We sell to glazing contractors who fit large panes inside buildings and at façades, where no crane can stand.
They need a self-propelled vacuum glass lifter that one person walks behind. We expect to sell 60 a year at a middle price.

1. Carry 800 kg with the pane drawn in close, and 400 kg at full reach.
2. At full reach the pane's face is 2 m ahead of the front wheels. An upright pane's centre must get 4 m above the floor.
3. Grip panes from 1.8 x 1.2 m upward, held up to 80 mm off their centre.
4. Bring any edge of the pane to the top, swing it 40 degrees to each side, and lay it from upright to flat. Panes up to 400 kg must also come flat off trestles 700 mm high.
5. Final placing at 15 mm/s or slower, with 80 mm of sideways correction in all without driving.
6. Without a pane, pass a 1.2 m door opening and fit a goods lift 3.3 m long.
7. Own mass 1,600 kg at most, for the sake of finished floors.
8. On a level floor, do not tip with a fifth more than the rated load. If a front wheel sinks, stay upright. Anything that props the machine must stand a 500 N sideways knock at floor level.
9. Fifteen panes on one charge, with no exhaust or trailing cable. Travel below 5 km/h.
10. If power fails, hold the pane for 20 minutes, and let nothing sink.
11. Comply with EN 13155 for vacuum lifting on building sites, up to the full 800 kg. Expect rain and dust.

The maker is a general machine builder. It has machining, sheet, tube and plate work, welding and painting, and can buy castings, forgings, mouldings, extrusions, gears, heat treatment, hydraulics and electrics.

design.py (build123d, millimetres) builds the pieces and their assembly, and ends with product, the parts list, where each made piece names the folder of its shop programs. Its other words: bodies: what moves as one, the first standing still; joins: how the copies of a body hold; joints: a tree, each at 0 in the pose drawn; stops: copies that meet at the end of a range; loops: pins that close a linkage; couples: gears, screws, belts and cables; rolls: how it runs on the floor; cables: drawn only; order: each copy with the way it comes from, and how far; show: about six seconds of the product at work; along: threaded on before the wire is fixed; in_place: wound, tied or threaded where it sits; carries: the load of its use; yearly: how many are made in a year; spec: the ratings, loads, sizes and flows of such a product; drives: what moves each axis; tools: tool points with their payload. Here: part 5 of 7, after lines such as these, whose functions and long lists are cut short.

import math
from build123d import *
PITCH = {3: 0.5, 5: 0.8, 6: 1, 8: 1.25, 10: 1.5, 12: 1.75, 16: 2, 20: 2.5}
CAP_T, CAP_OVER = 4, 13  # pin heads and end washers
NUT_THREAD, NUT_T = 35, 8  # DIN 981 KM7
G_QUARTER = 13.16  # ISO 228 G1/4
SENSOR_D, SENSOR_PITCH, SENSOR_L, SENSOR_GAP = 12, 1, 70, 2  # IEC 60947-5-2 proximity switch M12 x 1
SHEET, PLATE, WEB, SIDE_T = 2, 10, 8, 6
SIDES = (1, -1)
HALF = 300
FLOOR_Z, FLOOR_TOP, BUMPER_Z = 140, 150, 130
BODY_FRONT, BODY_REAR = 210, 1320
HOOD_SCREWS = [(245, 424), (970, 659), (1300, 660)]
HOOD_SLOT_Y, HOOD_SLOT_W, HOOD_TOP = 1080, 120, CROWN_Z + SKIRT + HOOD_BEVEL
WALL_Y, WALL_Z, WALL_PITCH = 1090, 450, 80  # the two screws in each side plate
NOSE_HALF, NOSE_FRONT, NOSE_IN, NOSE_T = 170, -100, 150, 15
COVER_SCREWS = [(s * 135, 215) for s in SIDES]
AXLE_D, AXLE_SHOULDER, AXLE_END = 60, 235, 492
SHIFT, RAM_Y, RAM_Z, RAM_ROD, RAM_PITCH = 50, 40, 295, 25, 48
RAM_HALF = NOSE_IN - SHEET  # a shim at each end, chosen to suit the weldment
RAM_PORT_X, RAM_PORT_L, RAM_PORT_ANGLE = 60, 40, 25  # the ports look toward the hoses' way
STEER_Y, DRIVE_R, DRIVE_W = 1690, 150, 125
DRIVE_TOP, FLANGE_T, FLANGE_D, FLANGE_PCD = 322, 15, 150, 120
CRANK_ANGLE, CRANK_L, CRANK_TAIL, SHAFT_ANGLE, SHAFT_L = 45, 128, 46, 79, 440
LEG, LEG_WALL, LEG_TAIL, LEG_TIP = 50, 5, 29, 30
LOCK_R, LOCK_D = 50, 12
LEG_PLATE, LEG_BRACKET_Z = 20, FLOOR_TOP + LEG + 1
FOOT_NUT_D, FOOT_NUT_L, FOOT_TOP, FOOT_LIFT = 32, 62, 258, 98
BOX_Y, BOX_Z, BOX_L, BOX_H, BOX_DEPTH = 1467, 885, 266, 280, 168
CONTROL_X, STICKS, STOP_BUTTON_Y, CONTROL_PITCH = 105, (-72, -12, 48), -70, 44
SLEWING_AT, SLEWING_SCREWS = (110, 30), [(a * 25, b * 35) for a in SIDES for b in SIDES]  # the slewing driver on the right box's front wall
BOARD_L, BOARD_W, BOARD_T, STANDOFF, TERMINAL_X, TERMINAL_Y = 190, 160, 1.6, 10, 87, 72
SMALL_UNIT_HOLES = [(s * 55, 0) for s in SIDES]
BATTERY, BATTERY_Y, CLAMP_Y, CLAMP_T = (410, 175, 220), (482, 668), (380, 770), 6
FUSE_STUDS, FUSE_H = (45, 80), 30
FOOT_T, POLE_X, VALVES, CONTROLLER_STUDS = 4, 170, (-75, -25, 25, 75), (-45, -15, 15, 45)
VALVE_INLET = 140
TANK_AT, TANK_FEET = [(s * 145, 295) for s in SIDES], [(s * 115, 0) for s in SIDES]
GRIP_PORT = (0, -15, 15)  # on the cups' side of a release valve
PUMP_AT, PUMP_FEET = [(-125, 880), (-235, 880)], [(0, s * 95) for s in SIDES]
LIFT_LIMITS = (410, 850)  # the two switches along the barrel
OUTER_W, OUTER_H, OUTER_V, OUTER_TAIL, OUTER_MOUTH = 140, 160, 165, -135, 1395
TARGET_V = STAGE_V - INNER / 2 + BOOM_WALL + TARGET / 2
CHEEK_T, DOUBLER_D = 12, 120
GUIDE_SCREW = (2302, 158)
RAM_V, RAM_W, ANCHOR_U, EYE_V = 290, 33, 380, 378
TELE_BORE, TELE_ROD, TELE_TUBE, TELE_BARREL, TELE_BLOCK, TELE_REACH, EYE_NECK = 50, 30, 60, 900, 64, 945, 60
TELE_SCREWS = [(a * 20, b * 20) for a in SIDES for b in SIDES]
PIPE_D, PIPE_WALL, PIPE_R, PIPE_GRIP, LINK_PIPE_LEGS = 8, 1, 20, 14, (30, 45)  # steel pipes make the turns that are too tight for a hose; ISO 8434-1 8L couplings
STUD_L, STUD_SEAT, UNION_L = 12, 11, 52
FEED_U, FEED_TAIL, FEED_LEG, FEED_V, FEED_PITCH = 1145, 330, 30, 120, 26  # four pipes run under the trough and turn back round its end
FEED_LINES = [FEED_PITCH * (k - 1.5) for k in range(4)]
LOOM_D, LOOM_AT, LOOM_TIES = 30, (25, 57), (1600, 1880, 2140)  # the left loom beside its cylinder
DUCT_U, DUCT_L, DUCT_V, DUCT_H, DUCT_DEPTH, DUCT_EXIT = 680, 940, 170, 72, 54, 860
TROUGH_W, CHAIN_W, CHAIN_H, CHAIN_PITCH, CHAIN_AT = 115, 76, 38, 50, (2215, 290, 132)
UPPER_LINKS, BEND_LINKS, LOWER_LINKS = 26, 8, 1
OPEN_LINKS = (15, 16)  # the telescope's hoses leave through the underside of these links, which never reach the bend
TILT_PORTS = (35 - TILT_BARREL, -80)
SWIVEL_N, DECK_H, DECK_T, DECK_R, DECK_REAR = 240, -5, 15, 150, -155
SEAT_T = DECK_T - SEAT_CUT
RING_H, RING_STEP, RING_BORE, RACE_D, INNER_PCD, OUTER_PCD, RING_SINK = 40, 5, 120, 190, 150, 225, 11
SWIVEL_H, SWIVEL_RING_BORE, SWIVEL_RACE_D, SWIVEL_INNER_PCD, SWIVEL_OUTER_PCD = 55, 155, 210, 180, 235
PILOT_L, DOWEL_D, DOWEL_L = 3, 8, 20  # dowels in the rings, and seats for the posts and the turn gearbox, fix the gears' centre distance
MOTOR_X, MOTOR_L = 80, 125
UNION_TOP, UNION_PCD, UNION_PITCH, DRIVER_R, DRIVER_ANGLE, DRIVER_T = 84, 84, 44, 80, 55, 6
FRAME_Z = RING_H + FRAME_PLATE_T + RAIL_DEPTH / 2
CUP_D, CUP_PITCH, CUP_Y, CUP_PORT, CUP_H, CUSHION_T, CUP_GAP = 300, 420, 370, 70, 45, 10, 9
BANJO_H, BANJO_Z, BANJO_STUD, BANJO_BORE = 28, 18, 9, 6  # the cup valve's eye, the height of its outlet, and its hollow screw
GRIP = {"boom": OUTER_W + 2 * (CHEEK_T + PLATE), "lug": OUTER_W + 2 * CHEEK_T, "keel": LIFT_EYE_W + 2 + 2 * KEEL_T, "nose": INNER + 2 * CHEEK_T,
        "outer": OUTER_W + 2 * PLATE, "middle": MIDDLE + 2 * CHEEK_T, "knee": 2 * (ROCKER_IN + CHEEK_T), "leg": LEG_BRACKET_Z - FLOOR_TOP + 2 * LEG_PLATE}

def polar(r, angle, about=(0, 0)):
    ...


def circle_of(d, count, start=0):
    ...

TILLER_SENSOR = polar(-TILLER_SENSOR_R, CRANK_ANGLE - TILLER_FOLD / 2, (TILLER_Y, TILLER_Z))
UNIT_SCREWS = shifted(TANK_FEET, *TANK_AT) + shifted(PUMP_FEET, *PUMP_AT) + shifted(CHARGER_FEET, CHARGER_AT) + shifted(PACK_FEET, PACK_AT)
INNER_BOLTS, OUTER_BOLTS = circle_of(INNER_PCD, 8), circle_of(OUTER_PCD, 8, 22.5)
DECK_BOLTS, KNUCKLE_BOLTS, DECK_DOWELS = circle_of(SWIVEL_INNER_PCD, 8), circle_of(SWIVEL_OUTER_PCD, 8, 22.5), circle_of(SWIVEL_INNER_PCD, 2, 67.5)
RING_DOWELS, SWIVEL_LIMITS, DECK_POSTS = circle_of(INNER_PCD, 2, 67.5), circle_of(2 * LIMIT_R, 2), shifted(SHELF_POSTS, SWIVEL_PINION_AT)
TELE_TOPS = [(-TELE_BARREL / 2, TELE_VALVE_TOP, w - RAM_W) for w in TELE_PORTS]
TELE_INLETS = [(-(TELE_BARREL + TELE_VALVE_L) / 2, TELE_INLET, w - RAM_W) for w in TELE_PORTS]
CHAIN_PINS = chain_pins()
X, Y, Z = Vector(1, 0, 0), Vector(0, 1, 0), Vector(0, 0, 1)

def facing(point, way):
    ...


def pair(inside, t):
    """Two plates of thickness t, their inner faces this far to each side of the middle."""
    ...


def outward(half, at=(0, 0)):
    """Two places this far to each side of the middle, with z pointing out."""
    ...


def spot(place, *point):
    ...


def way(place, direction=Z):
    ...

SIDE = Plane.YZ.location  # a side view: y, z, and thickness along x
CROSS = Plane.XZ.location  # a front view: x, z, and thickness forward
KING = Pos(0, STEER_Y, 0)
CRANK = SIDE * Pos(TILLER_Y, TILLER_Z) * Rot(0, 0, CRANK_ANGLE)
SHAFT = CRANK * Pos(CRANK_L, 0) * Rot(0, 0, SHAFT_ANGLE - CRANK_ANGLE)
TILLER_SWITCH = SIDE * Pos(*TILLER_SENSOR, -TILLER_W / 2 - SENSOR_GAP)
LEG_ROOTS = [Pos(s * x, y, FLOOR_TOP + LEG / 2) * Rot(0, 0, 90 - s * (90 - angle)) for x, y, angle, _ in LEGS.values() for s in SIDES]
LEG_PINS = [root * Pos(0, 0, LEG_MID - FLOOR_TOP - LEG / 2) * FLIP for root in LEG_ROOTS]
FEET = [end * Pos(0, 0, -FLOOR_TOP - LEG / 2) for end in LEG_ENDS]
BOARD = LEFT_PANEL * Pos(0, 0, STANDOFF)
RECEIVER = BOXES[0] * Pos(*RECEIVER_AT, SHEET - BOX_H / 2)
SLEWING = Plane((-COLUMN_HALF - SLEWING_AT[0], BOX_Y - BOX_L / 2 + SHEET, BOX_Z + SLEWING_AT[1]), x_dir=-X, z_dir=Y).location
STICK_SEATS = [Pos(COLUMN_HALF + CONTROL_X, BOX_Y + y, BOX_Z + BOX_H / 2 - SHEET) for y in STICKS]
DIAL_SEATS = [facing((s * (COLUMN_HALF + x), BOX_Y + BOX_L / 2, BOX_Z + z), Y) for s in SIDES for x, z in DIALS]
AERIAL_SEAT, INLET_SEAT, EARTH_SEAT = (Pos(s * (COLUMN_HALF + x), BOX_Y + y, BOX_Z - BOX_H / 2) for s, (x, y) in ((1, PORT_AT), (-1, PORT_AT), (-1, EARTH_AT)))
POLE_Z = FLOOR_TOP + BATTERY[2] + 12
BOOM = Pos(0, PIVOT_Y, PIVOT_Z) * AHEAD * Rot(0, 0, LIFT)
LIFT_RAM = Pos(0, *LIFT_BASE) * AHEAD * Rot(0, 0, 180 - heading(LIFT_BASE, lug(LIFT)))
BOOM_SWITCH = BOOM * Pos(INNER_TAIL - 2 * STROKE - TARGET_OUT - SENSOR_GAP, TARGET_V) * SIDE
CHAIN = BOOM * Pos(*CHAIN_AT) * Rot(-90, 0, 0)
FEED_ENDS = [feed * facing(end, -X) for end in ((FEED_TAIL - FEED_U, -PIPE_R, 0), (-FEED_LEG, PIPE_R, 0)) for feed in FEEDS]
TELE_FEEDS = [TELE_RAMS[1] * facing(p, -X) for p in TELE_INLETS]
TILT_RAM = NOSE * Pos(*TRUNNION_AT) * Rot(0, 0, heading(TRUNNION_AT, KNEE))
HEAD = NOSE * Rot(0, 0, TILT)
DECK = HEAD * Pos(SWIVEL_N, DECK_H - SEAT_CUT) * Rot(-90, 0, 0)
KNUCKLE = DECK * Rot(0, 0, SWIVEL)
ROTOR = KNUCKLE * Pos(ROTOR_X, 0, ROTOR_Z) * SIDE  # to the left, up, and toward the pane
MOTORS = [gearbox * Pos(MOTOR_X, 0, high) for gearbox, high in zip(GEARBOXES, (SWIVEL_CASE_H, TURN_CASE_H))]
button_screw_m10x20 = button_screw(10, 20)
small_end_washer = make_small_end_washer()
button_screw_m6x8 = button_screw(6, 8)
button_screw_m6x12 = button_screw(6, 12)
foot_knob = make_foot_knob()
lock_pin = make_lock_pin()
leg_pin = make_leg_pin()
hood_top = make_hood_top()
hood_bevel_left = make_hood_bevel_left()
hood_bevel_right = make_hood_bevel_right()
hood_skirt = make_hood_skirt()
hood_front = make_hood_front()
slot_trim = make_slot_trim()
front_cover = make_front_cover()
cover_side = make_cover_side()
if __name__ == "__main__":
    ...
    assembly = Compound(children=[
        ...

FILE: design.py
        FEET[3] * Pos(0, 0, FOOT_TOP) * foot_knob,  # Foot knob-4
        LEG_ROOTS[3] * Pos(LOCK_R, 0, LEG / 2 + 1 + LEG_PLATE) * lock_pin,  # Lock pin-4
        *[p * leg_pin for p in LEG_PINS],  # Leg pin
        *[p * Pos(0, 0, GRIP["leg"] / 2) * small_end_washer for p in LEG_PINS],  # Small end washer
        *[p * Pos(0, 0, GRIP["leg"] / 2 + CAP_T) * button_screw_m10x20 for p in LEG_PINS],  # Button screw M10x20
        # Hood and front cover
        Pos(0, 0, 0) * hood_top,  # Hood top-1
        Pos(0, 0, 0) * hood_bevel_left,  # Hood bevel left-1
        Pos(0, 0, 0) * hood_bevel_right,  # Hood bevel right-1
        *[SIDE * p * hood_skirt for p in pair(HALF, SHEET)],  # Hood skirt
        Pos(0, BODY_FRONT, 0) * CROSS * hood_front,  # Hood front-1
        Pos(0, 0, HOOD_TOP) * slot_trim,  # Slot trim-1
        *[SIDE * p * button_screw_m6x8 for at in HOOD_SCREWS for p in outward(HALF + SHEET, at)],  # Button screw M6x8
        SIDE * front_cover,  # Front cover-1
        *[SIDE * p * cover_side for p in pair(NOSE_HALF, SHEET)],  # Cover side
        *[facing((x, NOSE_FRONT - SHEET, z), -Y) * button_screw_m6x12 for x, z in COVER_SCREWS],  # Button screw M6x12
    ])


# Product

S355, S235, DC01, C45, CRMO = "structural steel S355", "mild steel S235", "steel DC01", "steel C45", "alloy steel 42CrMo4"
CASE_STEEL, ALUMINIUM, ACETAL, EPDM = "case-hardening steel 16MnCr5", "aluminium 5052-H32", "acetal (POM)", "rubber EPDM"
BUSH, CHROMED = "mild steel strip with sintered bronze and PTFE lining", "steel, hard chromed"
ORANGE, BLACK, SLATE, GREY, ZINC = "#f7a21b paint", "#232426 paint", "#3a4045 paint", "#9a9b98 paint", "zinc steel"
TAPER = "taper roller bearing 32008, 40 x 68 x 19"
WHEEL = "solid rubber wheel 4.00-8 on a five-hole steel rim, 400 x 100, 950 kg"
DRIVE = "drive wheel unit 300 x 125, DC gear motor 24 V 1200 W, 32:1, spring brake"
TILLER = "pallet truck tiller head 24 V with throttle, horn, battery gauge and belly button"
GAS_UNIT = "gas spring 15/6, stroke 60, 180 between 8 mm eyes, 400 N"
LIFT_UNIT = "hydraulic cylinder 80/40 x 520, bushed eyes for 30 mm pins, 180 bar, holding valve with hand lowering, damped overload switch, two stroke limit switches"
TELE_UNIT = "hydraulic cylinder 50/30 x 800, face mounted, 180 bar, holding valve"
TILT_UNIT = "hydraulic cylinder 90/30 x 315, bored for 30 mm trunnion pins, bushed eye, 180 bar, holding valves"
SHIFT_UNIT = "through-rod hydraulic cylinder 50/25 x 100, 180 bar"
CHAIN_UNIT = "nylon drag chain 32 x 60 inside, 37 links of 50, bend radius 125, with end brackets"
RING = "sealed slewing ring bearing 120 x 276 x 40, 90 teeth of module 3"
SWIVEL_RING = "sealed slewing ring bearing 155 x 280 x 55, 68 hardened teeth of module 4"
SWIVEL_UNIT = "double worm gear motor 24 V 200 W, 2400:1, 490 N m, self-locking, 35 mm hollow shaft"
TURN_UNIT = "double worm gear motor 24 V 200 W, 600:1, 150 N m, self-locking, 25 mm hollow shaft"
UNION = "two-passage vacuum rotary union, 2 x 4 outlets for 8 mm tube"
CUP = "silicone vacuum suction cup 300 on an aluminium back, M16, G1/4"
BANJO = "mini ball valve on a G1/4 banjo with hollow screw and sealing rings, 8 mm push-in"
STOP = "emergency stop battery disconnect switch 24 V 250 A"


def made(name, material, finish, **more):
    return {name: {"folder": name.lower().replace(" ", "_"), "material": material, "finish": finish, **more}}


def unit(sold_as, material, finish, grams, *threads):
    return {"bought": sold_as, "material": material, "finish": finish, "grams": grams, "threads": list(threads)}


def thread(d, mouth, direction, length, pitch=None, male=False):
    return {"male": male, "d": d, "pitch": pitch or PITCH[d], "from": list(mouth), "to": list(Vector(mouth) + direction * length)}


def copies(name, first, last):
    return [f"{name}-{k}" for k in range(first, last + 1)]


def joined(how, copy, *others):
    return [[copy, other, how] for other in others]


def put(names, *moves):
    """One step of assembly. Each move is (way, length), from the place outward."""
    names = [names] if isinstance(names, str) else names
    if len(moves) == 1:
        return {"put": names, "from": list(moves[0][0]), "travel": moves[0][1]}
    return {"put": names, "path": [list(to * length) for to, length in moves]} if moves else {"put": names}


def joint(name, kind, on, moves, place, axis=Z, **more):
    return {"name": name, "type": kind, "on": on, "moves": moves, "at": spot(place), "axis": way(place, axis), **more}


def from_pose(limits, drawn):
    return [limit - drawn for limit in limits]


ALONG, ABOVE = (Vector(way(BOOM, to)) for to in (X, Y))
HEAD_UP, PANE_LEFT, PANE_OUT = (Vector(way(ROTOR, to)) for to in (Y, X, Z))
LEG_COPIES = ["Front leg-1", "Front leg-2", "Rear leg-1", "Rear leg-2"]


# Cables, hoses and tubes

RED_LEAD, BLACK_LEAD, GREY_LEAD, PALE_TUBE = "#b02018 rubber", "black rubber", "#55585c rubber", "#e4e6e2 plastic"
GROUND = Pos(0, 0, 0)
HOSE_D, HOSE_R, MOTOR_CABLE, WRIST_JOINT = 12, 80, 11, (135, 150, 0)  # DN6 wire-braid hose, which bears a radius of 75; motor cores of 2.5 mm2
LOOM_V, LOOM_W = RAM_V + LOOM_AT[0], -RAM_W - LOOM_AT[1]
LOOM_X, LOOM_MOUTH = 112, (1285, 609)  # where the sleeves start under the hood
CHAIN_LINES = [14 * (k - 1.5) for k in range(4)]


def run(body, place, *points):
    return [(body, Vector(spot(place, *point))) for point in points]


def fixed(*points):
    return run("chassis", GROUND, *points)


def cable(d, finish, *runs):
    """A line through the runs' points. At each it heads between the ways to its neighbours."""
    bodies, points = zip(*[stop for stops in runs for stop in stops])
    legs = [(b - a).normalized() for a, b in zip(points, points[1:])]
    ways = [(a + b).normalized() for a, b in zip(legs[:1] + legs, legs + legs[-1:])]
    return {"d": d, "finish": finish, "through": [[body, list(point), list(to)] for body, point, to in zip(bodies, points, ways)]}


def hose(*runs, d=HOSE_D, r=HOSE_R, sweep=0):
    """An oil hose along the runs' corners. Each is rounded to r at least, or, where it hangs free, over this share of its shorter leg."""
    bodies, corners = zip(*[stop for stops in runs for stop in stops])
    legs = [b - a for a, b in zip(corners, corners[1:])]
    through = [(bodies[0], corners[0], legs[0].normalized())]
    for body, corner, before, after in zip(bodies[1:], corners[1:], legs, legs[1:]):
        a, b, half = before.normalized(), after.normalized(), math.radians(before.get_angle(after)) / 2
        reach = max(r * math.tan(half), sweep * min(before.length, after.length))
        crown = (body, corner + (b - a) * (reach / (2 + 2 * math.cos(half))), (a + b).normalized())
        through += [(body, corner - a * reach, a), crown, (body, corner + b * reach, b)] if reach > 2 else [crown]
    through.append((bodies[-1], corners[-1], legs[-1].normalized()))
    return {"d": d, "finish": BLACK_LEAD, "through": [[body, list(point), list(to)] for body, point, to in through]}


def coil(start, end, turns, r, sag=0, phase=0):
    """The points of a line that is coiled along x."""
    steps = 4 * turns
    centres = [Vector(start) + (Vector(end) - Vector(start)) * (k / steps) - Y * (sag * math.sin(math.pi * k / steps)) for k in range(steps + 1)]
    return [centre + Vector(0, *polar(r, phase + 90 * k)) for k, centre in enumerate(centres)]


def into_box(x, high=0):
    """From under the hood through the bulkhead's slot, and up through a box's bottom."""
    return fixed((x, 1270, 600 + high), (x, 1350, 596 + high), (x, 1470 - high, 615 + high), (x, 1530 - high, 700), (x, 1530 - high, 760))


def up_the_column(s):
    """A sleeved loom from under the hood, behind the box and up to the boom's pivot."""
    return fixed((s * LOOM_X, *LOOM_MOUTH), (s * LOOM_X, 1350, 596), (s * 100, 1520, 590), (s * 92, 1622, 700), (s * 92, 1622, 980), (s * 110, 1790, 1300))


def terminal(x, y):
    """Onto a terminal of the relay board."""
    return run("chassis", BOARD, (x, y, 12))


def slewing_terminal(x):
    """Away from a terminal of the slewing driver."""
    return run("chassis", SLEWING, (x, -42, 18), (x, -65, 22), (x, -90, 50))


def behind(seat, depth=40):
    """Away from the back of a button, lamp or gauge."""
    return run("chassis", seat, (0, 0, -depth), (0, 0, -depth - 20))


def through_the_chain(k):
    """One of four hoses: from its feed pipe straight into the drag chain's fixed end, and round the bend."""
    pins = [(x, -CHAIN_LINES[k], z) for x, z in reversed(CHAIN_PINS[UPPER_LINKS:])]
    return (run("outer boom", FEED_ENDS[4 + k], (0, 0, UNION_L), (0, 0, UNION_L + 15)) + run("outer boom", CHAIN, Vector(pins[0]) + X * 15)
            + run("middle stage", CHAIN, *pins[LOWER_LINKS:]))


STUD_Z = FLOOR_TOP + 475
TOP_ROW, LOW_ROW = (BOX_Z + s * TERMINAL_Y for s in SIDES)
CHARGE_FUSE, MAIN_FUSE = ((-POLE_X, BATTERY_Y[0] + y, POLE_Z + FUSE_H) for y in FUSE_STUDS)
MINUS_LUG = (-POLE_X, BATTERY_Y[1] + 24, POLE_Z + 3)
POWER = [
    cable(10, BLACK_LEAD, fixed((POLE_X, BATTERY_Y[0] + 24, POLE_Z + 3), (POLE_X, sum(BATTERY_Y) / 2, POLE_Z + 30), (POLE_X, BATTERY_Y[1] - 24, POLE_Z + 3))),  # battery link
    cable(10, RED_LEAD, fixed(MAIN_FUSE, (-155, 640, 478), (-140, 950, 590)), into_box(-140), fixed((-150, 1480, 830), (-180, 1390, 890), (-180, 1380, 958))),  # main fuse to stop switch
    cable(5, RED_LEAD, fixed((-180, 1380, 958), (-160, 1385, 880), (-130, 1420, 822), (-102, 1437, 815))),  # to the vacuum rail's fuse
    cable(5, RED_LEAD, fixed((-160, 1415, 958), (-150, 1405, 890), (-130, 1425, 838), (-102, 1437, 831))),  # to the motion rail's fuse
    cable(5, BLACK_LEAD, fixed((-125, 1512, 875), (-140, 1505, 850), (-136, 1490, 730), (-75, 1553, 660), (0, 1574, 650), (75, 1553, 660), (136, 1486, 730), (136, 1478, 795),
                               (134, 1415, 835)), terminal(-TERMINAL_X, -25)),  # the two rails' return
    cable(5, RED_LEAD, slewing_terminal(-14), fixed((-140, 1450, 828), (-122, 1492, 830), (-102, 1497, 830))),  # motion rail to the slewing driver
    cable(5, BLACK_LEAD, slewing_terminal(0), fixed((-165, 1460, 845), (-150, 1505, 870), (-125, 1512, 875))),
    cable(10, RED_LEAD, fixed((-160, 1415, 958), (-160, 1418, 905), (-125, 1422, 875))),  # stop switch to controller
    cable(10, RED_LEAD, fixed((256, 1105, 510), (245, 1130, 570), (190, 1185, 655), (100, 1215, 668), (-85, 1215, 665)), into_box(-155, 22), fixed((-185, 1470, 860), (-180, 1415, 958))),  # to the contactor
    cable(10, RED_LEAD, fixed((256, 1075, 510), (245, 1060, 580), (200, 985, 645), (158, 930, STUD_Z))),  # contactor to pump motor
    cable(10, BLACK_LEAD, fixed(MINUS_LUG, (-130, 730, 480), (50, 850, 645), (158, 870, STUD_Z))),  # pump motor's return
    cable(10, BLACK_LEAD, fixed(MINUS_LUG, (-165, 760, 470), (-155, 970, 588)), into_box(-155), fixed((-155, 1522, 835), (-125, 1512, 875))),  # controller's return
    cable(16, BLACK_LEAD, run("steering", KING, (115, -30, 235), (112, -65, 258), (70, -90, 303), (22, -104, 315), (0, -145, 315)),  # drive motor and brake, with a loop of 550 for the steering
          fixed((-35, 1510, 290), (-120, 1488, 245), (-170, 1465, 195), (-115, 1445, 168), (-30, 1445, 168), (70, 1443, 168), (110, 1385, 172), (110, 1215, 172), (100, 1165, 178), (64, 1150, 225), (62, 1160, 300),
                (0, 1200, 350), (-110, 1200, 470), (-165, 1215, 570)), into_box(-175), fixed((-172, 1500, 835), (-115, 1467, 875))),
    cable(5, RED_LEAD, fixed((-150, 1025, 195), (-165, 990, 215), (-190, 800, 400), (-195, 580, 435), CHARGE_FUSE)),  # charger
    cable(5, BLACK_LEAD, fixed((-135, 1025, 195), (-150, 990, 215), (-175, 790, 400), MINUS_LUG)),
    cable(8, BLACK_LEAD, fixed((-175, 1155, 195), (-178, 1174, 225), (-182, 1185, 330), (-185, 1215, 480), (-190, 1235, 570)), into_box(-190),
          run("chassis", INLET_SEAT, (-8, 85, 70), (0, 35, 105), (0, 0, 85), (0, 0, 62), (0, -2, 32))),  # mains
    cable(3, "#8fb020 rubber", run("chassis", INLET_SEAT, (0, -5, 32), (0, -4, 50), (0, -4, 68), (6, -22, 76)), run("chassis", EARTH_SEAT, (24, 0, 35), (16, 0, 3))),  # earth
    cable(5, RED_LEAD, fixed(CHARGE_FUSE, (-140, 560, 450), (0, 800, 450), (60, 980, 530), (125, 1215, 596)), into_box(126), fixed((128, 1470, 860), (120, 1400, 925)),
          terminal(-TERMINAL_X, 50)),  # vacuum watch
]
CONTROL = [
    cable(8, BLACK_LEAD, fixed((-100, 1529, 905), (-100, 1552, 880), (-110, 1548, 745), (-75, 1560, 690), (-45, 1625, 740)), run("tiller", CRANK, (30, 55, -35), (110, 28, -10)),
          run("tiller", SHAFT, (90, 20, 0), (140, 20, 0), (SHAFT_L, 20, 0))),  # tiller head
    cable(5, BLACK_LEAD, run("steering", TILLER_SWITCH, (0, 0, -SENSOR_L), (0, -20, -SENSOR_L - 22), (-10, -70, -SENSOR_L - 10)),
          fixed((-50, 1635, 605), (-45, 1570, 615), (-92, 1545, 695), (-118, 1540, 750), (-108, 1548, 885), (-100, 1535, 915), (-100, 1529, 918))),  # tiller switch
    cable(12, BLACK_LEAD, fixed((-102, 1497, 823), (-128, 1490, 795), (-125, 1485, 730), (-70, 1545, 670), (0, 1565, 660), (70, 1545, 670), (125, 1485, 730), (125, 1480, 790),
                                (125, 1420, 845)), terminal(-TERMINAL_X, -18)),  # rails to the relay board
    cable(5, BLACK_LEAD, fixed((92, 1622, 720), (98, 1598, 675), (108, 1560, 690), (110, 1540, 735), (110, 1530, 800), (110, 1530, 855)), terminal(TERMINAL_X, -10)),  # boom switch, from the left loom
    cable(5, BLACK_LEAD, run("outer boom", BOOM_SWITCH, (0, 0, -SENSOR_L), (0, -22, -SENSOR_L - 20), (2, -75, -SENSOR_L - 10), (5, -105, 30 - SENSOR_L)), run("outer boom", BOOM, (-60, 150, -108))),  # and into it
    *[cable(6, GREY_LEAD, run("chassis", seat, (0, 0, -50), (-15, -5, -72)), fixed((92, y, TOP_ROW))) for seat, y in zip(STICK_SEATS, (1398, 1420, 1442))],
    cable(6, GREY_LEAD, behind(DIAL_SEATS[2]), fixed((140, 1480, 860), (120, 1420, 875)), terminal(-TERMINAL_X, -18)),  # key switch: the controller's key input, by the rails' cable
    cable(6, GREY_LEAD, behind(DIAL_SEATS[2]), fixed((140, 1485, 880), (120, 1420, 935), (92, 1392, TOP_ROW))),  # key switch: the joysticks' and receiver's common
    *[cable(5, GREY_LEAD, behind(seat), fixed((112, 1528, BOX_Z + y)), terminal(TERMINAL_X, y)) for seat, y in zip(DIAL_SEATS, (58, 21, 31, 40))],  # lamp, grip button, key and left release button
    *[cable(5, GREY_LEAD, behind(seat), fixed((-x, 1520, 800), (-146, 1515 + y, 735), (-72, 1560 + y, 680), (0, 1578 + y, 672), (72, 1560 + y, 680), (112, 1533 + y, 735), (110, 1528 + y, 800),
                                              (110, 1528 + y, 890)), terminal(TERMINAL_X, 46 + y)) for seat, x, y in zip(DIAL_SEATS[6:], (148, 160), (5, 0))],  # alarm and right release button
    cable(3, BLACK_LEAD, run("chassis", AERIAL_SEAT, (0, 0, 12), (0, -8, 32)), run("chassis", RECEIVER, (32, 22, 30))),  # aerial
    cable(6, GREY_LEAD, run("chassis", RECEIVER, (0, 0, 38), (0, 10, 70)), fixed((130, 1430, 870)), terminal(1, 2)),  # receiver: supply
    cable(8, GREY_LEAD, run("chassis", RECEIVER, (20, 0, 38), (20, 10, 75)), fixed((130, 1410, 915), (92, 1430, TOP_ROW))),  # receiver: outputs
    cable(10, GREY_LEAD, fixed((-189, 1090, 450), (-140, 1120, 470), (-60, 1200, 560), (90, 1225, 596)), into_box(140), fixed((135, 1515, 900), (92, 1503, TOP_ROW))),  # valve solenoids
    cable(6, GREY_LEAD, fixed((256, 1118, 450), (245, 1160, 470), (190, 1225, 580)), into_box(182), fixed((165, 1500, 835), (92, 1483, LOW_ROW))),  # contactor coil
    cable(6, GREY_LEAD, run("lift barrel", LIFT_RAM, (210, -70, -25), (230, -70, -55)), fixed((85, 1180, 540), (140, 1225, 615)), into_box(142, 22), fixed((135, 1520, 900), (92, 1534, TOP_ROW))),  # overload and lift limits
    *[cable(5, GREY_LEAD, run("lift barrel", LIFT_RAM, (x, -48, -22), (x - 40, -50, z), (330, -50, z), (270, -55, -45), (230, -70, -55))) for x, z in zip(LIFT_LIMITS, (-24, -37))],  # lift limit switches
    *[cable(5, GREY_LEAD, fixed((x, y - 53, 297), (x + 8, y - 66, 315), (x + 24, y - 40, 350), (x + 18, y + 20, 366), (0.8 * x, 440, 418), (70 - 10 * k, 800, 448), (70 - 10 * k, 980, 508),
                                (174 + 8 * k, 1215, 612)), into_box(174 + 8 * k, 22), fixed((170 + 8 * k, 1510, 835), (92, 1527 + 5 * k, LOW_ROW))) for k, (x, y) in enumerate(TANK_AT)],  # grip switches
    *[cable(6, GREY_LEAD, fixed((x, y + 80, 188), (x, y + 110, 215), (x + 30, y + 150, 300), (-85, 1170, 350 + 10 * k), (60, 1205, 470 + 10 * k), (150 + 10 * k, 1225, 580)), into_box(154 + 10 * k),
            fixed((150 + 10 * k, 1510, 835), (92, 1499 + 15 * k, LOW_ROW))) for k, (x, y) in enumerate(PUMP_AT)],  # vacuum pumps
    *[cable(6, GREY_LEAD, fixed((x, y + 14, 335), (x, y + 55, 360), (0.8 * x, 440, 410), (70 - 10 * k, 800, 440), (70 - 10 * k, 980, 500), (150 + 10 * k, 1215, 612)), into_box(154 + 10 * k, 22),
            fixed((150 + 10 * k, 1495, 835), (92, 1491 + 15 * k, LOW_ROW))) for k, (x, y) in enumerate(TANK_AT)],  # release valves and vacuum switches
    cable(7, GREY_LEAD, slewing_terminal(-28), fixed((-135, 1440, 800), (-135, 1500, 735), (-72, 1552, 690), (0, 1570, 684), (72, 1552, 690), (130, 1498, 735), (132, 1470, 810), (125, 1410, 885)),
          terminal(-TERMINAL_X, 30)),  # the slewing driver's inputs
    *[cable(MOTOR_CABLE, BLACK_LEAD, slewing_terminal(x), fixed((-150 - x, 1450, 815), (-135 - x, 1530, 750), (-85, 1575 + x / 2, 665 - x), (0, 1580 + x / 2, 645 - x), (65, 1592 + x / 2, 665 - x),
                                                                (92, 1622, 720))) for x in (14, 28)],  # slewing motors and swivel limits, into the left loom
]
HOSES = [
    *[hose(fixed((93, y, z), (-20, y, z), (-260, 835, top), (-260, WALL_Y - VALVE_INLET, top)), d=14, r=90) for y, z, top in ((850, 385, 470), (880, 372, 430))],  # pressure and return, DN8
    *[hose(fixed((-260, 1015 + s * 12, 405), (-260, 1015 + s * 12, 295)), run("lift barrel", LIFT_RAM, (75, s * 11 - 70, 10), (170, s * 11 - 70, 10))) for s in SIDES],
    *[hose(fixed((-260, 1065 + s * 12, 495), (-260, 1065 + s * 12, 595 + s * 8), (-230 + s * 8, 850, 570), (s * 8, 410, 420), (s * 8, 300, 350), (s * 8, 180, 350),
                 *[(s * RAM_PORT_X, *polar(RAM_PORT_L + off, RAM_PORT_ANGLE, (RAM_Y, RAM_Z))) for off in (45, 0)])) for s in SIDES],
    *[hose(fixed((-260, y, 495), (-260, y, 590 + z), (x - LOOM_X, y + 25, 618 + z), (-LOOM_X, *LOOM_MOUTH)))
      for y, (x, z) in zip((1103, 1127, 1153, 1177), ((6, 6), (6, -6), (-6, 6), (-6, -6)))],  # into the right loom
]
VACUUM = [
    *[cable(8, PALE_TUBE, fixed((px, py - 50, 320), (px, py - 62, 375), (px, 730, 410), (1.5 * x, 440, 395), (1.4 * x, 330, 340), (1.4 * x, y, 272))) for (px, py), (x, y) in zip(PUMP_AT, TANK_AT)],
    *[cable(8, PALE_TUBE, fixed((x, y + 15, 297), (0.9 * x, y + 65, 330), (0.6 * x, 420, 420), (50 + 10 * k, 800, 480), (72 + 10 * k, 1000, 590), (108, 1200, 622), (LOOM_X, *LOOM_MOUTH)))
      for k, (x, y) in enumerate(TANK_AT)],  # into the left loom
    *[cable(6, PALE_TUBE, fixed((x - math.copysign(25, x), y, 297), (0.5 * x, y + 30, 330), (-40 - 10 * k, 430, 460), (-100 - 10 * k, 950, 640), (-165 - 10 * k, 1180, 650)), into_box(-170 - 10 * k, 22),
            fixed((-160 - 20 * k, 1515, 890)), behind(DIAL_SEATS[4 + k], 25)[::-1]) for k, (x, y) in enumerate(TANK_AT)],  # gauges
    *[cable(8, PALE_TUBE, run("cup frame", ROTOR, *[(a * x, b * y, z) for x, y, z in line])) for a in SIDES for b in SIDES for line in (
        [(28, 15, 50), (80, 36, 70), (130, 60, FRAME_Z), (190, 60, FRAME_Z), (255, 90, 56), (268, 155, 41), (215, 218, 40), (168, 242, 50), (146, 262, 88), (140, 285, 112), (140, 310, 114)],
        [(32, 5, 68), *[(x, 20, FRAME_Z) for x in (130, 190, 420, 465, 485)], *[(545 - y, x, z) for x, y, z in coil((35, 0, 68), (115, 0, 68), 4, 24, phase=270)],
         (560, 165, 42), (560, 235, 65), (560, 280, 110), (560, 310, 114)])],
]
BOOM_LINES = [
    # Left loom: two vacuum tubes and a cable to each slewing motor; the swivel's also has three cores for its limits. Up to the pivot it holds the boom switch's cable too. Right loom: four hoses, to the feed pipes
    cable(LOOM_D, BLACK_LEAD, up_the_column(1), run("outer boom", BOOM, (-60, 150, -108), *[(u, DUCT_V, -92) for u in (190, 260, 600, 700, 760)], (870, 225, -92), (930, 380, -92), (1080, 465, -92)),
          run("middle stage", BOOM, (1400, 370, LOOM_W), *[(u, LOOM_V, LOOM_W) for u in (1560, *LOOM_TIES, 2215)])),

    cable(LOOM_D + 4, BLACK_LEAD, up_the_column(-1), run("outer boom", BOOM, (-70, 105, 120), *[(u, FEED_V, CHAIN_AT[2]) for u in (60, 130)])),
    *[hose(run("outer boom", BOOM, *[(u, FEED_V, CHAIN_AT[2] + w / 4) for u in (120, 145)]), run("outer boom", end, (0, 0, UNION_L + 20), (0, 0, UNION_L))) for w, end in zip(FEED_LINES, FEED_ENDS)],
    # Nothing crosses the middle stage ahead of u = 1870, where the tilt cylinder lies when the boom is in
    *[hose(through_the_chain(k), run("middle stage", CHAIN, *[(x, -CHAIN_LINES[k], z - drop) for (x, z), drop in ((CHAIN_PINS[OPEN_LINKS[1] + 1], 0), (CHAIN_PINS[OPEN_LINKS[0]], 38))]),
           run("middle stage", port, (0, 0, 80), (0, 0, STUD_SEAT + PIPE_GRIP))) for k, port in enumerate(TELE_FEEDS)],  # telescope cylinders
    *[hose(through_the_chain(k), run("middle stage", BOOM, (2335, 305, CHAIN_AT[2] + CHAIN_LINES[k]), (2410, 200, w)), run("inner stage", BOOM, (u, v, w), (u + 260, v + 130, w)),
           run("tilt barrel", TILT_RAM, (x, 0, 190), (x, 0, 60)), sweep=0.45) for k, u, v, w, x in zip((3, 2), (2520, 2740), (-10, 40), (215, 195), TILT_PORTS)],  # tilt cylinder
    *[cable(MOTOR_CABLE, BLACK_LEAD, run("middle stage", BOOM, (2215, LOOM_V + s * 6, LOOM_W), (2280, 285 + s * 14, -110 - s * 15)),
            run("inner stage", BOOM, *coil((2350, 215, -112), (3480, 185, -112), 13, 3 * MOTOR_CABLE, phase=90 - s * 90)),
            run("head", HEAD, (10, 135 + s * 7, -100), (90, 155 + s * 6, -65), WRIST_JOINT)) for s in SIDES],
    cable(9, BLACK_LEAD, run("head", HEAD, WRIST_JOINT, (145, 240, 35), (120, 360, 85)), run("head", MOTORS[0], (-8, -8, MOTOR_L + 40), (0, 0, MOTOR_L))),
    cable(9, BLACK_LEAD, run("head", HEAD, WRIST_JOINT, (185, 165, 5)), run("knuckle", KNUCKLE, (70, -25, 175), (122, -110, 130), (152, -162, 45), (138, -180, -55)),
          run("knuckle", MOTORS[1], (-50, 10, MOTOR_L + 40), (0, 0, MOTOR_L))),
    *[cable(5, BLACK_LEAD, run("head", DECK, (x, y, SWIVEL_H - SENSOR_GAP - SENSOR_L), (x, y, -28), (x - 25, s * 4, -44)), run("head", HEAD, (90, -45, -s * 4), (70, -10, -s * 4), (85, 70, -s * 4), WRIST_JOINT))
      for s, (x, y) in zip(SIDES, SWIVEL_LIMITS)],  # swivel limit switches
    *[cable(8, PALE_TUBE, run("middle stage", BOOM, (1810, LOOM_V, LOOM_W), (1835 + s * 6, 334, -62), (1850 + s * 6, 336, 0), (1865 + s * 6, 332, 64), (1905, 306 + s * 5, 82), (2060, 305 + s * 5, 82),
                              (2250, 305 + s * 5, 82), (2335, 270, 92 + s * 5)),
            run("inner stage", BOOM, *coil((2400, 170, 118), (3300, 130, 118), 12, 25, 90, 90 - s * 90), (3390, 130 + s * 8, 100), (3480, 130 + s * 8, 90)), run("head", HEAD, (-10, 90, 80 + s * 5), (25, 150 + s * 5, 76), (105, 165 + s * 5, 45)),
            run("knuckle", KNUCKLE, (0, -s * 7, 165), (135, -s * 7, 135), (172, -s * 7, 90), (177, -s * 7, 52))) for s in SIDES],
]

product = {
    "name": "Vacuum glass installation lifter, 800 kg",
    "yearly": 60,
    "pieces": {
        **made("Floor", S355, ORANGE, threads=[thread(8, (*p, 0), Z, FLOOR_TOP - FLOOR_Z) for p in UNIT_SCREWS + [(0, y) for y in CLAMP_Y]]),
        **made("Column side", S355, ORANGE),
        **made("Column web", S235, ORANGE),
        **made("Tail end", S235, ORANGE),
        **made("Tail core", S235, ORANGE),
        **made("Pivot boss", S355, ORANGE),
        **made("Weight tie", S355, ORANGE),
        **made("Tail top", S355, ORANGE),
        **made("Tail bottom", S355, ORANGE),
        **made("Steering housing", S355, ORANGE),
        **made("Steering stop", S355, ORANGE),
        **made("Rear bulkhead", S355, ORANGE),
        **made("Bulkhead doubler", S235, ORANGE),
        **made("Keel", S355, ORANGE),
        **made("Battery stop", S235, ORANGE),
        **made("Front bulkhead", S355, ORANGE),
        **made("Side plate", S355, ORANGE),
        **made("Axle cheek", S355, ORANGE),
        **made("Axle sleeve", S355, ORANGE),
        **made("Bumper", S355, ORANGE),
        **made("Leg bracket", S355, ORANGE),
        **made("Leg web", S355, ORANGE),
        **made("Cross rib", S355, ORANGE),
        **made("Leg stop", S355, ORANGE),
        **made("Axle", CRMO, "chrome"),
        **made("Shift yoke", S355, BLACK),
        **made("Ram shim", DC01, ZINC),
        **made("Wheel hub", C45, SLATE),
        **made("Kingpin", S355, BLACK),
        **made("Seal sleeve", C45, ZINC),
        **made("Kingpin flange", S355, BLACK),
        **made("Steering hub", S355, BLACK),
        **made("Tiller clevis", S355, BLACK, threads=[thread(SENSOR_D, (*TILLER_SENSOR, 0), Z, WEB, SENSOR_PITCH)]),
        **made("Tiller stop", S355, BLACK),
        **made("Tiller crank", S355, BLACK),
        **made("Tiller shaft", S355, BLACK),
        **made("Crank boss", S355, BLACK),
        **made("Keel pin", CRMO, ZINC),
        **made("End washer", S235, ZINC),
        **made("Battery clamp", S235, ZINC),
        **made("Counterweight", S235, BLACK),
        **made("Weight washer", S235, ZINC),
        **made("Box shell", DC01, BLACK),
        **made("Right box shell", DC01, BLACK),
        **made("Lid strip", S235, BLACK),
        **made("Left box bottom", DC01, BLACK),
        **made("Joystick panel", DC01, BLACK),
        **made("Mounting panel", ALUMINIUM, "aluminium"),
        **made("Right box bottom", DC01, BLACK),
        **made("Stop panel", DC01, BLACK),
        **made("Relay board", "FR4", "green plastic"),
        **made("Box lid", DC01, BLACK),
        **made("Outer boom", S355, ORANGE),
        **made("Boom cap", S235, ORANGE, threads=[thread(SENSOR_D, (TARGET_V - OUTER_V, 0, 0), Z, CAP_T, SENSOR_PITCH)]),
        **made("Boom rib", S235, ORANGE),
        **made("Boom belly", S235, ORANGE),
        **made("Lug web", S355, ORANGE),
        **made("Boom cheek", S355, ORANGE),
        **made("Pivot doubler", S355, ORANGE),
        **made("Lug boss", S355, ORANGE),
        **made("Anchor lug", S355, ORANGE),
        **made("Outer mouth cheek", S355, ORANGE),
        **made("Boom pin", CRMO, ZINC),
        **made("Large end washer", S235, ZINC),
        **made("Lug pin", CRMO, ZINC),
        **made("Middle boom", S355, BLACK),
        **made("Cylinder bracket", S355, BLACK),
        **made("Middle mouth cheek", S355, BLACK, threads=[thread(12, (*GUIDE_SCREW, CHEEK_T), -Z, CHEEK_T)]),
        **made("Chain bracket", S235, BLACK),
        **made("Top pad", ACETAL, "white plastic"),
        **made("Wear pad", ACETAL, "white plastic"),
        **made("Heel pad", ACETAL, "white plastic"),
        **made("Mouth pad", ACETAL, "white plastic"),
        **made("Pad cover", S235, ORANGE),
        **made("Outer roller", C45, ZINC),
        **made("Outer pin", CRMO, ZINC),
        **made("Small end washer", S235, ZINC),
        **made("Inner boom", S355, BLACK),
        **made("Stage target", S235, BLACK),
        **made("Nose plate", S355, BLACK),
        **made("Nose belly", S355, BLACK),
        **made("Trunnion pin", CRMO, "ground steel"),
        **made("Trunnion cover", S235, BLACK),
        **made("Middle roller", C45, ZINC),
        **made("Middle pin", CRMO, ZINC),
        **made("Cylinder tie", S355, BLACK),
        **made("Push pin", CRMO, ZINC),
        **made("Hose duct", DC01, GREY),
        **made("Chain trough", DC01, GREY),
        **made("Feed pipe", S235, ZINC),
        **made("Short link pipe", S235, ZINC),
        **made("Long link pipe", S235, ZINC),
        **made("Pivot hub", S355, ORANGE),
        **made("Rocker plate", S355, ORANGE),
        **made("Nose pin", CRMO, ZINC),
        **made("Curved link", S355, ORANGE),
        **made("Link web", S355, ORANGE),
        **made("Head side", S355, ORANGE),
        **made("Head belly", S355, ORANGE),
        **made("Swivel deck", S355, ORANGE, threads=[*[thread(SENSOR_D, (*p, 0), Z, SEAT_T, SENSOR_PITCH) for p in SWIVEL_LIMITS], *[thread(10, (*p, 0), Z, SEAT_T) for p in DECK_BOLTS],
                                                     *[thread(12, (*p, 0), Z, DECK_T - PILOT_L) for p in DECK_POSTS]]),
        **made("Gear guard", DC01, ORANGE),
        **made("Swivel guard", DC01, ORANGE),
        **made("Knee pin", CRMO, ZINC),
        **made("Swivel plate", S355, ORANGE),
        **made("Rotor plate", S355, ORANGE),
        **made("Swivel gusset", S355, ORANGE),
        **made("Gearbox guard", S235, ORANGE),
        **made("Turn pinion", CRMO, "blackened steel"),
        **made("Shelf post", S355, ORANGE),
        **made("Motor shelf", S355, ORANGE),
        **made("Pinion shroud", S235, ORANGE),
        **made("Pinion cover", DC01, ORANGE),
        **made("Swivel pinion", CASE_STEEL, "blackened steel"),
        **made("Rail", S355, ORANGE),
        **made("Rung", S355, ORANGE),
        **made("Cup arm", S355, ORANGE),
        **made("Frame plate", S355, ORANGE),
        **made("Union driver", S235, ORANGE),
        **made("Extension", S355, ORANGE),
        **made("Bar socket", S355, ORANGE),
        **made("End bar", S355, ORANGE),
        **made("Cup cushion", EPDM, "black rubber"),
        **made("Front leg", S355, ORANGE),
        **made("Foot nut", S355, ORANGE, threads=[thread(20, (0, 0, FOOT_NUT_L / 2), -Z, FOOT_NUT_L)]),
        **made("Leg cap", S235, ORANGE),
        **made("Rear leg", S355, ORANGE),
        **made("Leg pin", CRMO, ZINC),
        **made("Hood top", DC01, SLATE),
        **made("Hood bevel left", DC01, SLATE),
        **made("Hood bevel right", DC01, SLATE),
        **made("Hood skirt", DC01, SLATE),
        **made("Hood front", DC01, SLATE),
        **made("Front cover", DC01, SLATE),
        **made("Cover side", DC01, SLATE),
        "Axle bush": unit("wrapped composite bush 60 x 65 x 40", BUSH, "tin-plated steel", 147),
        "Boom bush": unit("wrapped composite bush 40 x 44 x 40", BUSH, "tin-plated steel", 79),
        "Loom grommet": unit("grommet strip for 8 mm plate, 390 long", EPDM, "black rubber", 16),
        "Lead grommet": unit("push-in grommet for a 36 mm hole", EPDM, "black rubber", 5),
        "Slot trim": unit("clip-on edge trim with an 8 mm bead for 2 mm sheet, 680 long", EPDM, "black rubber", 45),
        "Shift barrel": unit(SHIFT_UNIT, "steel", BLACK, 4200, *[thread(8, (s * RAM_HALF, y * RAM_PITCH / 2, 0), -s * X, 18) for s in SIDES for y in SIDES]),
        "Shift rod": unit(SHIFT_UNIT, CHROMED, "chrome", 2200, *[thread(10, (s * AXLE_SHOULDER, 0, 0), -s * X, 20) for s in SIDES]),
        "Yoke set screw": {"bought": "ISO4026 M8x20"},
        "Bearing cup": unit(TAPER, "bearing steel 100Cr6", "ground steel", 89),
        "Bearing cone": unit(TAPER, "bearing steel 100Cr6", "ground steel", 181),
        "Shaft seal": unit("rotary shaft seal 50 x 68 x 8, type A, nbr", "rubber", "black rubber", 30),
        "Rim": unit(WHEEL, "steel", "#4a5560 paint", 3200),
        "Tyre": unit(WHEEL, "rubber", "#3a3a3a rubber", 10500),
        "Bearing nut": unit("self-locking bearing nut KM7, M35 x 1.5", "steel", ZINC, 70, thread(NUT_THREAD, (0, 0, NUT_T), -Z, NUT_T, 1.5)),
        "Hub cap": unit("hub sealing cap 68, nbr on a steel core", "rubber", "#55585c rubber", 60),
        "Drive housing": unit(DRIVE, "cast iron", BLACK, 38000, *[thread(10, (x, y, DRIVE_TOP - DRIVE_R), -Z, 17) for x, y in circle_of(FLANGE_PCD, 6)]),
        "Drive brake": unit(DRIVE, "steel", ZINC, 2000),
        "Drive wheel": unit(DRIVE, "cast iron with a polyurethane tread", "#2a2a2a plastic", 16000),
        "Cross pin": unit("spring pin ISO 8752 10 x 55", "spring steel", "blackened steel", 21),
        "Tiller head": unit(TILLER, "PA6-GF30", "#303234 plastic", 1800, *[thread(8, (-25, 0, s * 22), -s * Z, 20) for s in SIDES]),
        "Belly button": unit(TILLER, "PA6", "#c8281e plastic", 120),
        "Tiller spacer": unit("spacer sleeve 13 x 20 x 44", "steel", ZINC, 63),
        "Friction washer": {"bought": "NYLON M12"},  # they guide the tiller and damp its return
        "Gas spring tube": unit(GAS_UNIT, "steel", BLACK, 60),
        "Gas spring rod": unit(GAS_UNIT, "steel", "blackened steel", 35),
        "Shoulder screw": unit("shoulder screw ISO 7379 8 x 16, M6", "steel", "blackened steel", 14, thread(6, (0, 0, 0), -Z, 11, male=True)),
        "Proximity switch": unit("inductive proximity switch M12x1, 4 mm, two-wire, 24 V 200 mA", "brass", "nickel", 30, thread(SENSOR_D, (0, 0, 0), -Z, SENSOR_L, 1, male=True)),
        "Sensor nut": unit("hex lock nut M12x1, 17 across flats", "brass", "nickel", 4, thread(SENSOR_D, (0, 0, 4), -Z, 4, 1)),
        "Washer M12": {"bought": "ISO7089 M12"},
        "Lock nut M12": {"bought": "ISO7040 M12"},
        "Lift barrel": unit(LIFT_UNIT, "steel", BLACK, 18000),
        "Lift rod": unit(LIFT_UNIT, CHROMED, "chrome", 10000),
        "Vacuum tank": unit("vacuum reservoir 2 l with check valve and vacuum switch, on at -75 and off at -80 kPa", "steel", BLACK, 1600, thread(G_QUARTER, (0, 0, 132), -Z, 12, 1.337)),
        "Release valve": unit("3/2 vacuum solenoid valve G1/4, 24 V 5 W, holds when off", "aluminium", "black plastic", 220, thread(G_QUARTER, (0, 0, 0), -Z, 9, 1.337, male=True),
                              thread(G_QUARTER, GRIP_PORT, Y, 12, 1.337)),
        "Grip switch": unit("two-stage vacuum switch G1/4, closing at -20 and -70 kPa, 24 V 2 A", "brass", "brass", 110, thread(G_QUARTER, (0, 0, 0), -Z, 9, 1.337, male=True)),
        "Vacuum pump": unit("two-stage diaphragm vacuum pump 24 V 60 W, 25 l/min, -95 kPa", "aluminium", "aluminium", 1700, thread(G_QUARTER, (0, -50, 105), -Z, 12, 1.337)),
        "Vacuum filter": unit("vacuum filter with water trap, G1/4", "PC", "light grey plastic", 90, thread(G_QUARTER, (0, 0, 0), -Z, 9, 1.337, male=True)),
        "Charger": unit("automatic mains battery charger, 24 V 15 A, sealed to IP66", "aluminium", "aluminium", 2200),
        "Power pack": unit("hydraulic power pack 24 V 2000 W, 150 bar, 5.6 l/min, 12 l tank, filled", "steel", BLACK, 30000),
        "Battery": unit("sealed lead-acid battery 12 V 120 Ah, M8 terminals", "ABS", "dark grey plastic", 35000, *[thread(8, (s * POLE_X, 0, BATTERY[2] + 12), -Z, 15) for s in SIDES]),
        "Clamp rod": {"bought": "ROD M8x250"},
        "Lock nut M8": {"bought": "ISO7040 M8"},
        "Terminal fuse": unit("battery terminal fuse block, MRBF 175 A and 30 A", "PBT-GF30", "#b02018 plastic", 190),
        "Battery lug": unit("crimp ring terminal for 25 mm2 and an M8 stud", "copper", "tin-plated steel", 8),
        "Pump contactor": unit("DC contactor 24 V 150 A", "steel", "black plastic", 650, *[thread(8, (s * WALL_PITCH / 2, 0, 0), Z, 14) for s in SIDES]),
        "Valve bank": unit("solenoid valve bank, 4 x NG6 4/3 soft-shift (0.4 s) with flow controls, inlet with a 0.25 l/min priority flow control and its bypass valve, 24 V 30 W", "aluminium", "aluminium",
                           10500, *[thread(8, (s * WALL_PITCH / 2, 0, 0), Z, 14) for s in SIDES]),
        "Joystick": unit("four-way two-step joystick switch 24 V 5 A, spring return, with boot", "PA6", "black plastic", 140, *[thread(5, (s * CONTROL_PITCH / 2, 0, 0), -Z, 12) for s in SIDES]),
        "Release button": unit("guarded push button 22 mm, 24 V 5 A", "zinc", "chrome", 50, thread(22, (0, 0, 0), -Z, 40, 1, male=True)),
        "Grip button": unit("push button 22 mm, normally closed, 24 V 5 A", "zinc", "chrome", 45, thread(22, (0, 0, 0), -Z, 40, 1, male=True)),
        "Grip lamp": unit("green pilot lamp 22 mm, 24 V 0.5 W", "PC", "#1f7a3a plastic", 20, thread(22, (0, 0, 0), -Z, 40, 1, male=True)),
        "Alarm": unit("red flashing buzzer 22 mm, 24 V 1 W, 90 dB", "PC", "#b02018 plastic", 25, thread(22, (0, 0, 0), -Z, 40, 1, male=True)),
        "Key switch": unit("three-pole key switch 22 mm, 24 V 10 A", "zinc", "black plastic", 70, thread(22, (0, 0, 0), -Z, 40, 1, male=True)),
        "Panel nut": unit("hex lock nut M22x1, 26 across flats", "brass", "nickel", 5, thread(22, (0, 0, 3), -Z, 3, 1)),
        "Edge grommet": unit("grommet strip for 2 mm sheet, 360 long", EPDM, "black rubber", 12),
        "Washer M8": {"bought": "ISO7089 M8"},
        "Stop switch": unit(STOP, "PA6", "black plastic", 420, *[thread(5, (s * CONTROL_PITCH / 2, 0, 0), -Z, 12) for s in SIDES], thread(8, (0, 0, 14), Z, 12, male=True)),
        "Stop knob": unit(STOP, "PA6", "#d0201a plastic", 35, thread(8, (0, 0, 0), Z, 14)),
        "Vacuum gauge": unit("panel vacuum gauge 50, -1 to 0 bar", "steel", "chrome", 110, thread(22, (0, 0, 0), -Z, 25, 1, male=True)),
        "Standoff": unit("male-female hexagon standoff M3 x 10 + 6", "brass", "brass", 2, thread(3, (0, 0, 0), -Z, 6, male=True), thread(3, (0, 0, STANDOFF), -Z, 7)),
        "Radio receiver": unit("radio receiver 24 V 2 W, 16 relay outputs, M5 inserts", "ABS", "dark grey plastic", 200, *[thread(5, (*p, 0), Z, 10) for p in SMALL_UNIT_HOLES]),
        "Fuse holder": unit("two-way MIDI fuse holder, 30 A and 15 A", "PBT-GF30", "black plastic", 150),
        "Traction controller": unit("DC traction controller 24 V 110 A with main relay and brake output", "aluminium", "black plastic", 700),
        "Slewing driver": unit("two-channel MOSFET DC motor driver 24 V 2 x 25 A, each with a 20 A fuse, current limit, ramps, and enable, limit and speed inputs, M5 inserts", "aluminium", "aluminium", 260,
                               *[thread(5, (*p, 0), Z, 10) for p in SLEWING_SCREWS]),
        "Aerial": unit("puck aerial 433 MHz, M22 stud", "ABS", "black plastic", 45, thread(22, (0, 0, 0), -Z, 12, 1, male=True)),
        "Mains inlet": unit("IEC appliance inlet C14, 10 A, with fuse, snap-in, 2 mm panel", "PA6", "black plastic", 17),
        "Inlet boot": unit("insulating boot for a C14 inlet", "rubber", "black rubber", 9),
        "Earth tag": unit("crimp ring terminal for 1.5 mm2 and an M5 stud", "copper", "tin-plated steel", 1),
        "Lock nut M5": {"bought": "ISO7040 M5"},
        "Pad shim": unit("DIN 988 shim 20 x 28 x 1", "steel", "steel", 2.4),
        "Mouth shim": unit("DIN 988 shim 25 x 35 x 1", "steel", "steel", 3.7),
        "Roller bush": unit("wrapped composite bush 25 x 28 x 25", BUSH, "tin-plated steel", 23),
        "Trunnion bush": unit("wrapped composite bush 30 x 34 x 12", BUSH, "tin-plated steel", 18),
        "Guide screw": unit("bronze set screw M12 x 30, flat point", "phosphor bronze", "bronze", 25, thread(12, (0, 0, 30), -Z, 30, male=True)),
        "Jam nut": {"bought": "ISO4035 M12"},
        "Telescope barrel": unit(TELE_UNIT, "steel", BLACK, 7800, *[thread(8, (x, y, z), to, 18) for x, to in ((0, -X), (-TELE_BARREL, X)) for y, z in TELE_SCREWS],
                                 *[thread(G_QUARTER, p, to, STUD_L + 2, 1.337) for ports, to in ((TELE_TOPS, -Y), (TELE_INLETS, X)) for p in ports]),
        "Telescope rod": unit(TELE_UNIT, CHROMED, "chrome", 5800, thread(24, (TELE_REACH - EYE_NECK, 0, 0), X, 30, 2, male=True)),
        "Rod eye": unit("screw-on cylinder rod eye 25, M24 x 2", "steel", BLACK, 420, thread(24, (-EYE_NECK, 0, 0), X, 34, 2)),
        "Duct spacer": unit("spacer sleeve 6.4 x 10 x 52", "steel", ZINC, 19),
        "Drag chain": unit(CHAIN_UNIT, "PA6-GF30", "black plastic", 2100),
        "Chain end": unit(CHAIN_UNIT, "PA6-GF30", "black plastic", 220),
        "Lock nut M6": {"bought": "ISO7040 M6"},
        "Loom tie": unit("cable tie 12 x 400", "PA6", "black plastic", 7),
        "Hose union": unit("straight union ISO 8434-1 8L with nut, cutting ring and DN6 swivel hose tail, 315 bar", "steel", ZINC, 70),
        "Stud coupling": unit("stud coupling ISO 8434-1 8L x G1/4 with nut and cutting ring, 315 bar", "steel", ZINC, 45, thread(G_QUARTER, (0, 0, 0), -Z, STUD_L, 1.337, male=True)),
        "Port plug": unit("screw plug DIN 910 G1/4 with sealing ring", "steel", ZINC, 25, thread(G_QUARTER, (0, 0, 0), -Z, STUD_L, 1.337, male=True)),
        "Pipe clamp": unit("half of a four-line pipe clamp for 8 mm tube", "PP", "white plastic", 33),
        "Washer M6": unit("large washer ISO 7093 M6", "steel", ZINC, 3),
        "Tilt barrel": unit(TILT_UNIT, "steel", BLACK, 10500),
        "Tilt rod": unit(TILT_UNIT, CHROMED, "chrome", 4700),
        "Hub bush": unit("wrapped composite bush 30 x 34 x 30", BUSH, "tin-plated steel", 45),
        "Link bush": unit("wrapped composite bush 25 x 28 x 15", BUSH, "tin-plated steel", 14),
        "Deck bush": unit("wrapped composite bush 30 x 34 x 15", BUSH, "tin-plated steel", 22),
        "Shelf bush": unit("wrapped composite bush 40 x 44 x 15", BUSH, "tin-plated steel", 30),
        "Swivel ring inner": unit(SWIVEL_RING, CRMO, "steel", 5900),
        "Swivel ring gear": unit(SWIVEL_RING, CRMO, "steel", 8700, *[thread(10, (x, y, SWIVEL_H), -Z, 22) for x, y in KNUCKLE_BOLTS]),
        "Slewing ring inner": unit(RING, CRMO, "steel", 4500),
        "Slewing ring gear": unit(RING, CRMO, "steel", 7600, *[thread(10, (x, y, RING_H), -Z, 22) for x, y in OUTER_BOLTS]),
        "Key": unit("parallel key DIN 6885 A 8 x 7 x 56", C45, "steel", 24),
        "Swivel key": unit("parallel key DIN 6885 A 10 x 8 x 80", C45, "steel", 49),
        "Ring dowel": unit("hardened dowel pin ISO 8734 8 m6 x 20", "bearing steel 100Cr6", "ground steel", 8),
        "Turn gearbox": unit(TURN_UNIT, "aluminium", "aluminium", 2000),
        "Turn motor": unit(TURN_UNIT, "steel", BLACK, 1700),
        "Turn output": unit(TURN_UNIT, "steel", "steel", 800),
        "Union stem": unit(UNION, "stainless steel 304", "stainless steel", 950),
        "Union body": unit(UNION, "aluminium", "#1d3a3a paint", 380, *[thread(6, (x, y, UNION_TOP), -Z, 13) for x, y in circle_of(UNION_PITCH, 2)]),
        "Swivel gearbox": unit(SWIVEL_UNIT, "aluminium", "aluminium", 5600),
        "Swivel motor": unit(SWIVEL_UNIT, "steel", BLACK, 1700),
        "Swivel output": unit(SWIVEL_UNIT, "steel", "steel", 1000),
        "Tube bushing": unit("push-in grommet bush for a 14 mm hole, 10 mm bore", "PA6", "white plastic", 1),
        "Driver spacer": unit("spacer sleeve 8.4 x 16 x 32", "steel", ZINC, 36),
        "Rail sleeve": unit("spacer sleeve 10.5 x 16 x 45", "steel", ZINC, 40),
        "Lock nut M10": {"bought": "ISO7040 M10"},
        "Socket sleeve": unit("spacer sleeve 10.5 x 16 x 55", "steel", ZINC, 49),
        "Cup sleeve": unit("spacer sleeve 16.2 x 22 x 59", "steel", ZINC, 82),
        "Tube plug": unit("ribbed square tube insert 50 x 50, for a 3 mm wall", "LDPE", "black plastic", 14),
        "Cup back": unit(CUP, "aluminium", "aluminium", 850, thread(16, (0, 0, 0), Z, 22), thread(G_QUARTER, (CUP_PORT, 0, 15), Z, 10, 1.337)),
        "Cup pad": unit(CUP, "silicone", "#f0f0ee rubber", 850),
        "Washer M16": {"bought": "ISO7089 M16"},
        "Cup valve": unit(BANJO, "brass", "black plastic", 50),
        "Banjo screw": unit(BANJO, "brass", "nickel", 40, thread(G_QUARTER, (0, 0, 2), -Z, BANJO_STUD + 2, 1.337, male=True)),
        "Screw foot": unit("levelling foot M20 x 210, steel base 80, 2000 kg", "steel", ZINC, 1100, thread(20, (0, 0, 46), Z, FOOT_TOP - 46, male=True)),
        "Knob nut": {"bought": "ISO4035 M20"},
        "Foot knob": unit("star knob DIN 6336 63, M20", "stainless steel 304", "stainless steel", 280, thread(20, (0, 0, -20), Z, 20)),
        "Lock pin": unit("drop-in locking pin 12 x 100 with knob", "stainless steel 304", "stainless steel", 115),
        "Bolt M10x20": {"bought": "ISO4017 M10x20"},
        "Bolt M10x30": {"bought": "ISO4017 M10x30"},
        "Bolt M10x35": {"bought": "ISO4017 M10x35"},
        "Bolt M10x70": {"bought": "ISO4017 M10x70"},
        "Bolt M10x80": {"bought": "ISO4017 M10x80"},
        "Bolt M16x80": {"bought": "ISO4017 M16x80"},
        "Bolt M20x300": {"bought": "ISO4017 M20x300"},
        "Button screw M10x20": {"bought": "ISO7380 M10x20"},
        "Button screw M5x10": {"bought": "ISO7380 M5x10"},
        "Button screw M5x12": {"bought": "ISO7380 M5x12"},
        "Button screw M6x12": {"bought": "ISO7380 M6x12"},
        "Button screw M6x16": {"bought": "ISO7380 M6x16"},
        "Button screw M6x40": {"bought": "ISO7380 M6x40"},
        "Button screw M6x60": {"bought": "ISO7380 M6x60"},
        "Button screw M6x8": {"bought": "ISO7380 M6x8"},
        "Button screw M8x16": {"bought": "ISO7380 M8x16"},
        "Button screw M8x20": {"bought": "ISO7380 M8x20"},
        "Button screw M8x30": {"bought": "ISO7380 M8x30"},
        "Cap screw M12x120": {"bought": "ISO4762 M12x120"},
        "Cap screw M10x35": {"bought": "ISO4762 M10x35"},
        "Cap screw M10x50": {"bought": "ISO4762 M10x50"},
        "Cap screw M12x90": {"bought": "ISO4762 M12x90"},
        "Cap screw M3x6": {"bought": "ISO4762 M3x6"},
        "Cap screw M6x12": {"bought": "ISO4762 M6x12"},
        "Cap screw M6x16": {"bought": "ISO4762 M6x16"},
        "Cap screw M6x80": {"bought": "ISO4762 M6x80"},
        "Cap screw M8x12": {"bought": "ISO4762 M8x12"},
        "Cap screw M8x16": {"bought": "ISO4762 M8x16"},
        "Cap screw M8x20": {"bought": "ISO4762 M8x20"},
        "Cap screw M8x30": {"bought": "ISO4762 M8x30"},
        "Cap screw M8x50": {"bought": "ISO4762 M8x50"},
        "Cap screw M8x110": {"bought": "ISO4762 M8x110"},
    },
    "bodies": {
        "chassis": ["Floor-1"],
        "axle": ["Axle-1", "Shift rod-1", *copies("Shift yoke", 1, 2), *copies("Bolt M10x35", 1, 2), *copies("Yoke set screw", 1, 2), *copies("Bearing cone", 1, 4),
            *copies("Bearing nut", 1, 2)],
        "left wheels": ["Wheel hub-1", *copies("Bearing cup", 1, 2), "Shaft seal-1", *copies("Rim", 1, 2), *copies("Tyre", 1, 2), *copies("Bolt M10x20", 1, 10), "Hub cap-1"],
        "right wheels": ["Wheel hub-2", *copies("Bearing cup", 3, 4), "Shaft seal-2", *copies("Rim", 3, 4), *copies("Tyre", 3, 4), *copies("Bolt M10x20", 11, 20), "Hub cap-2"],
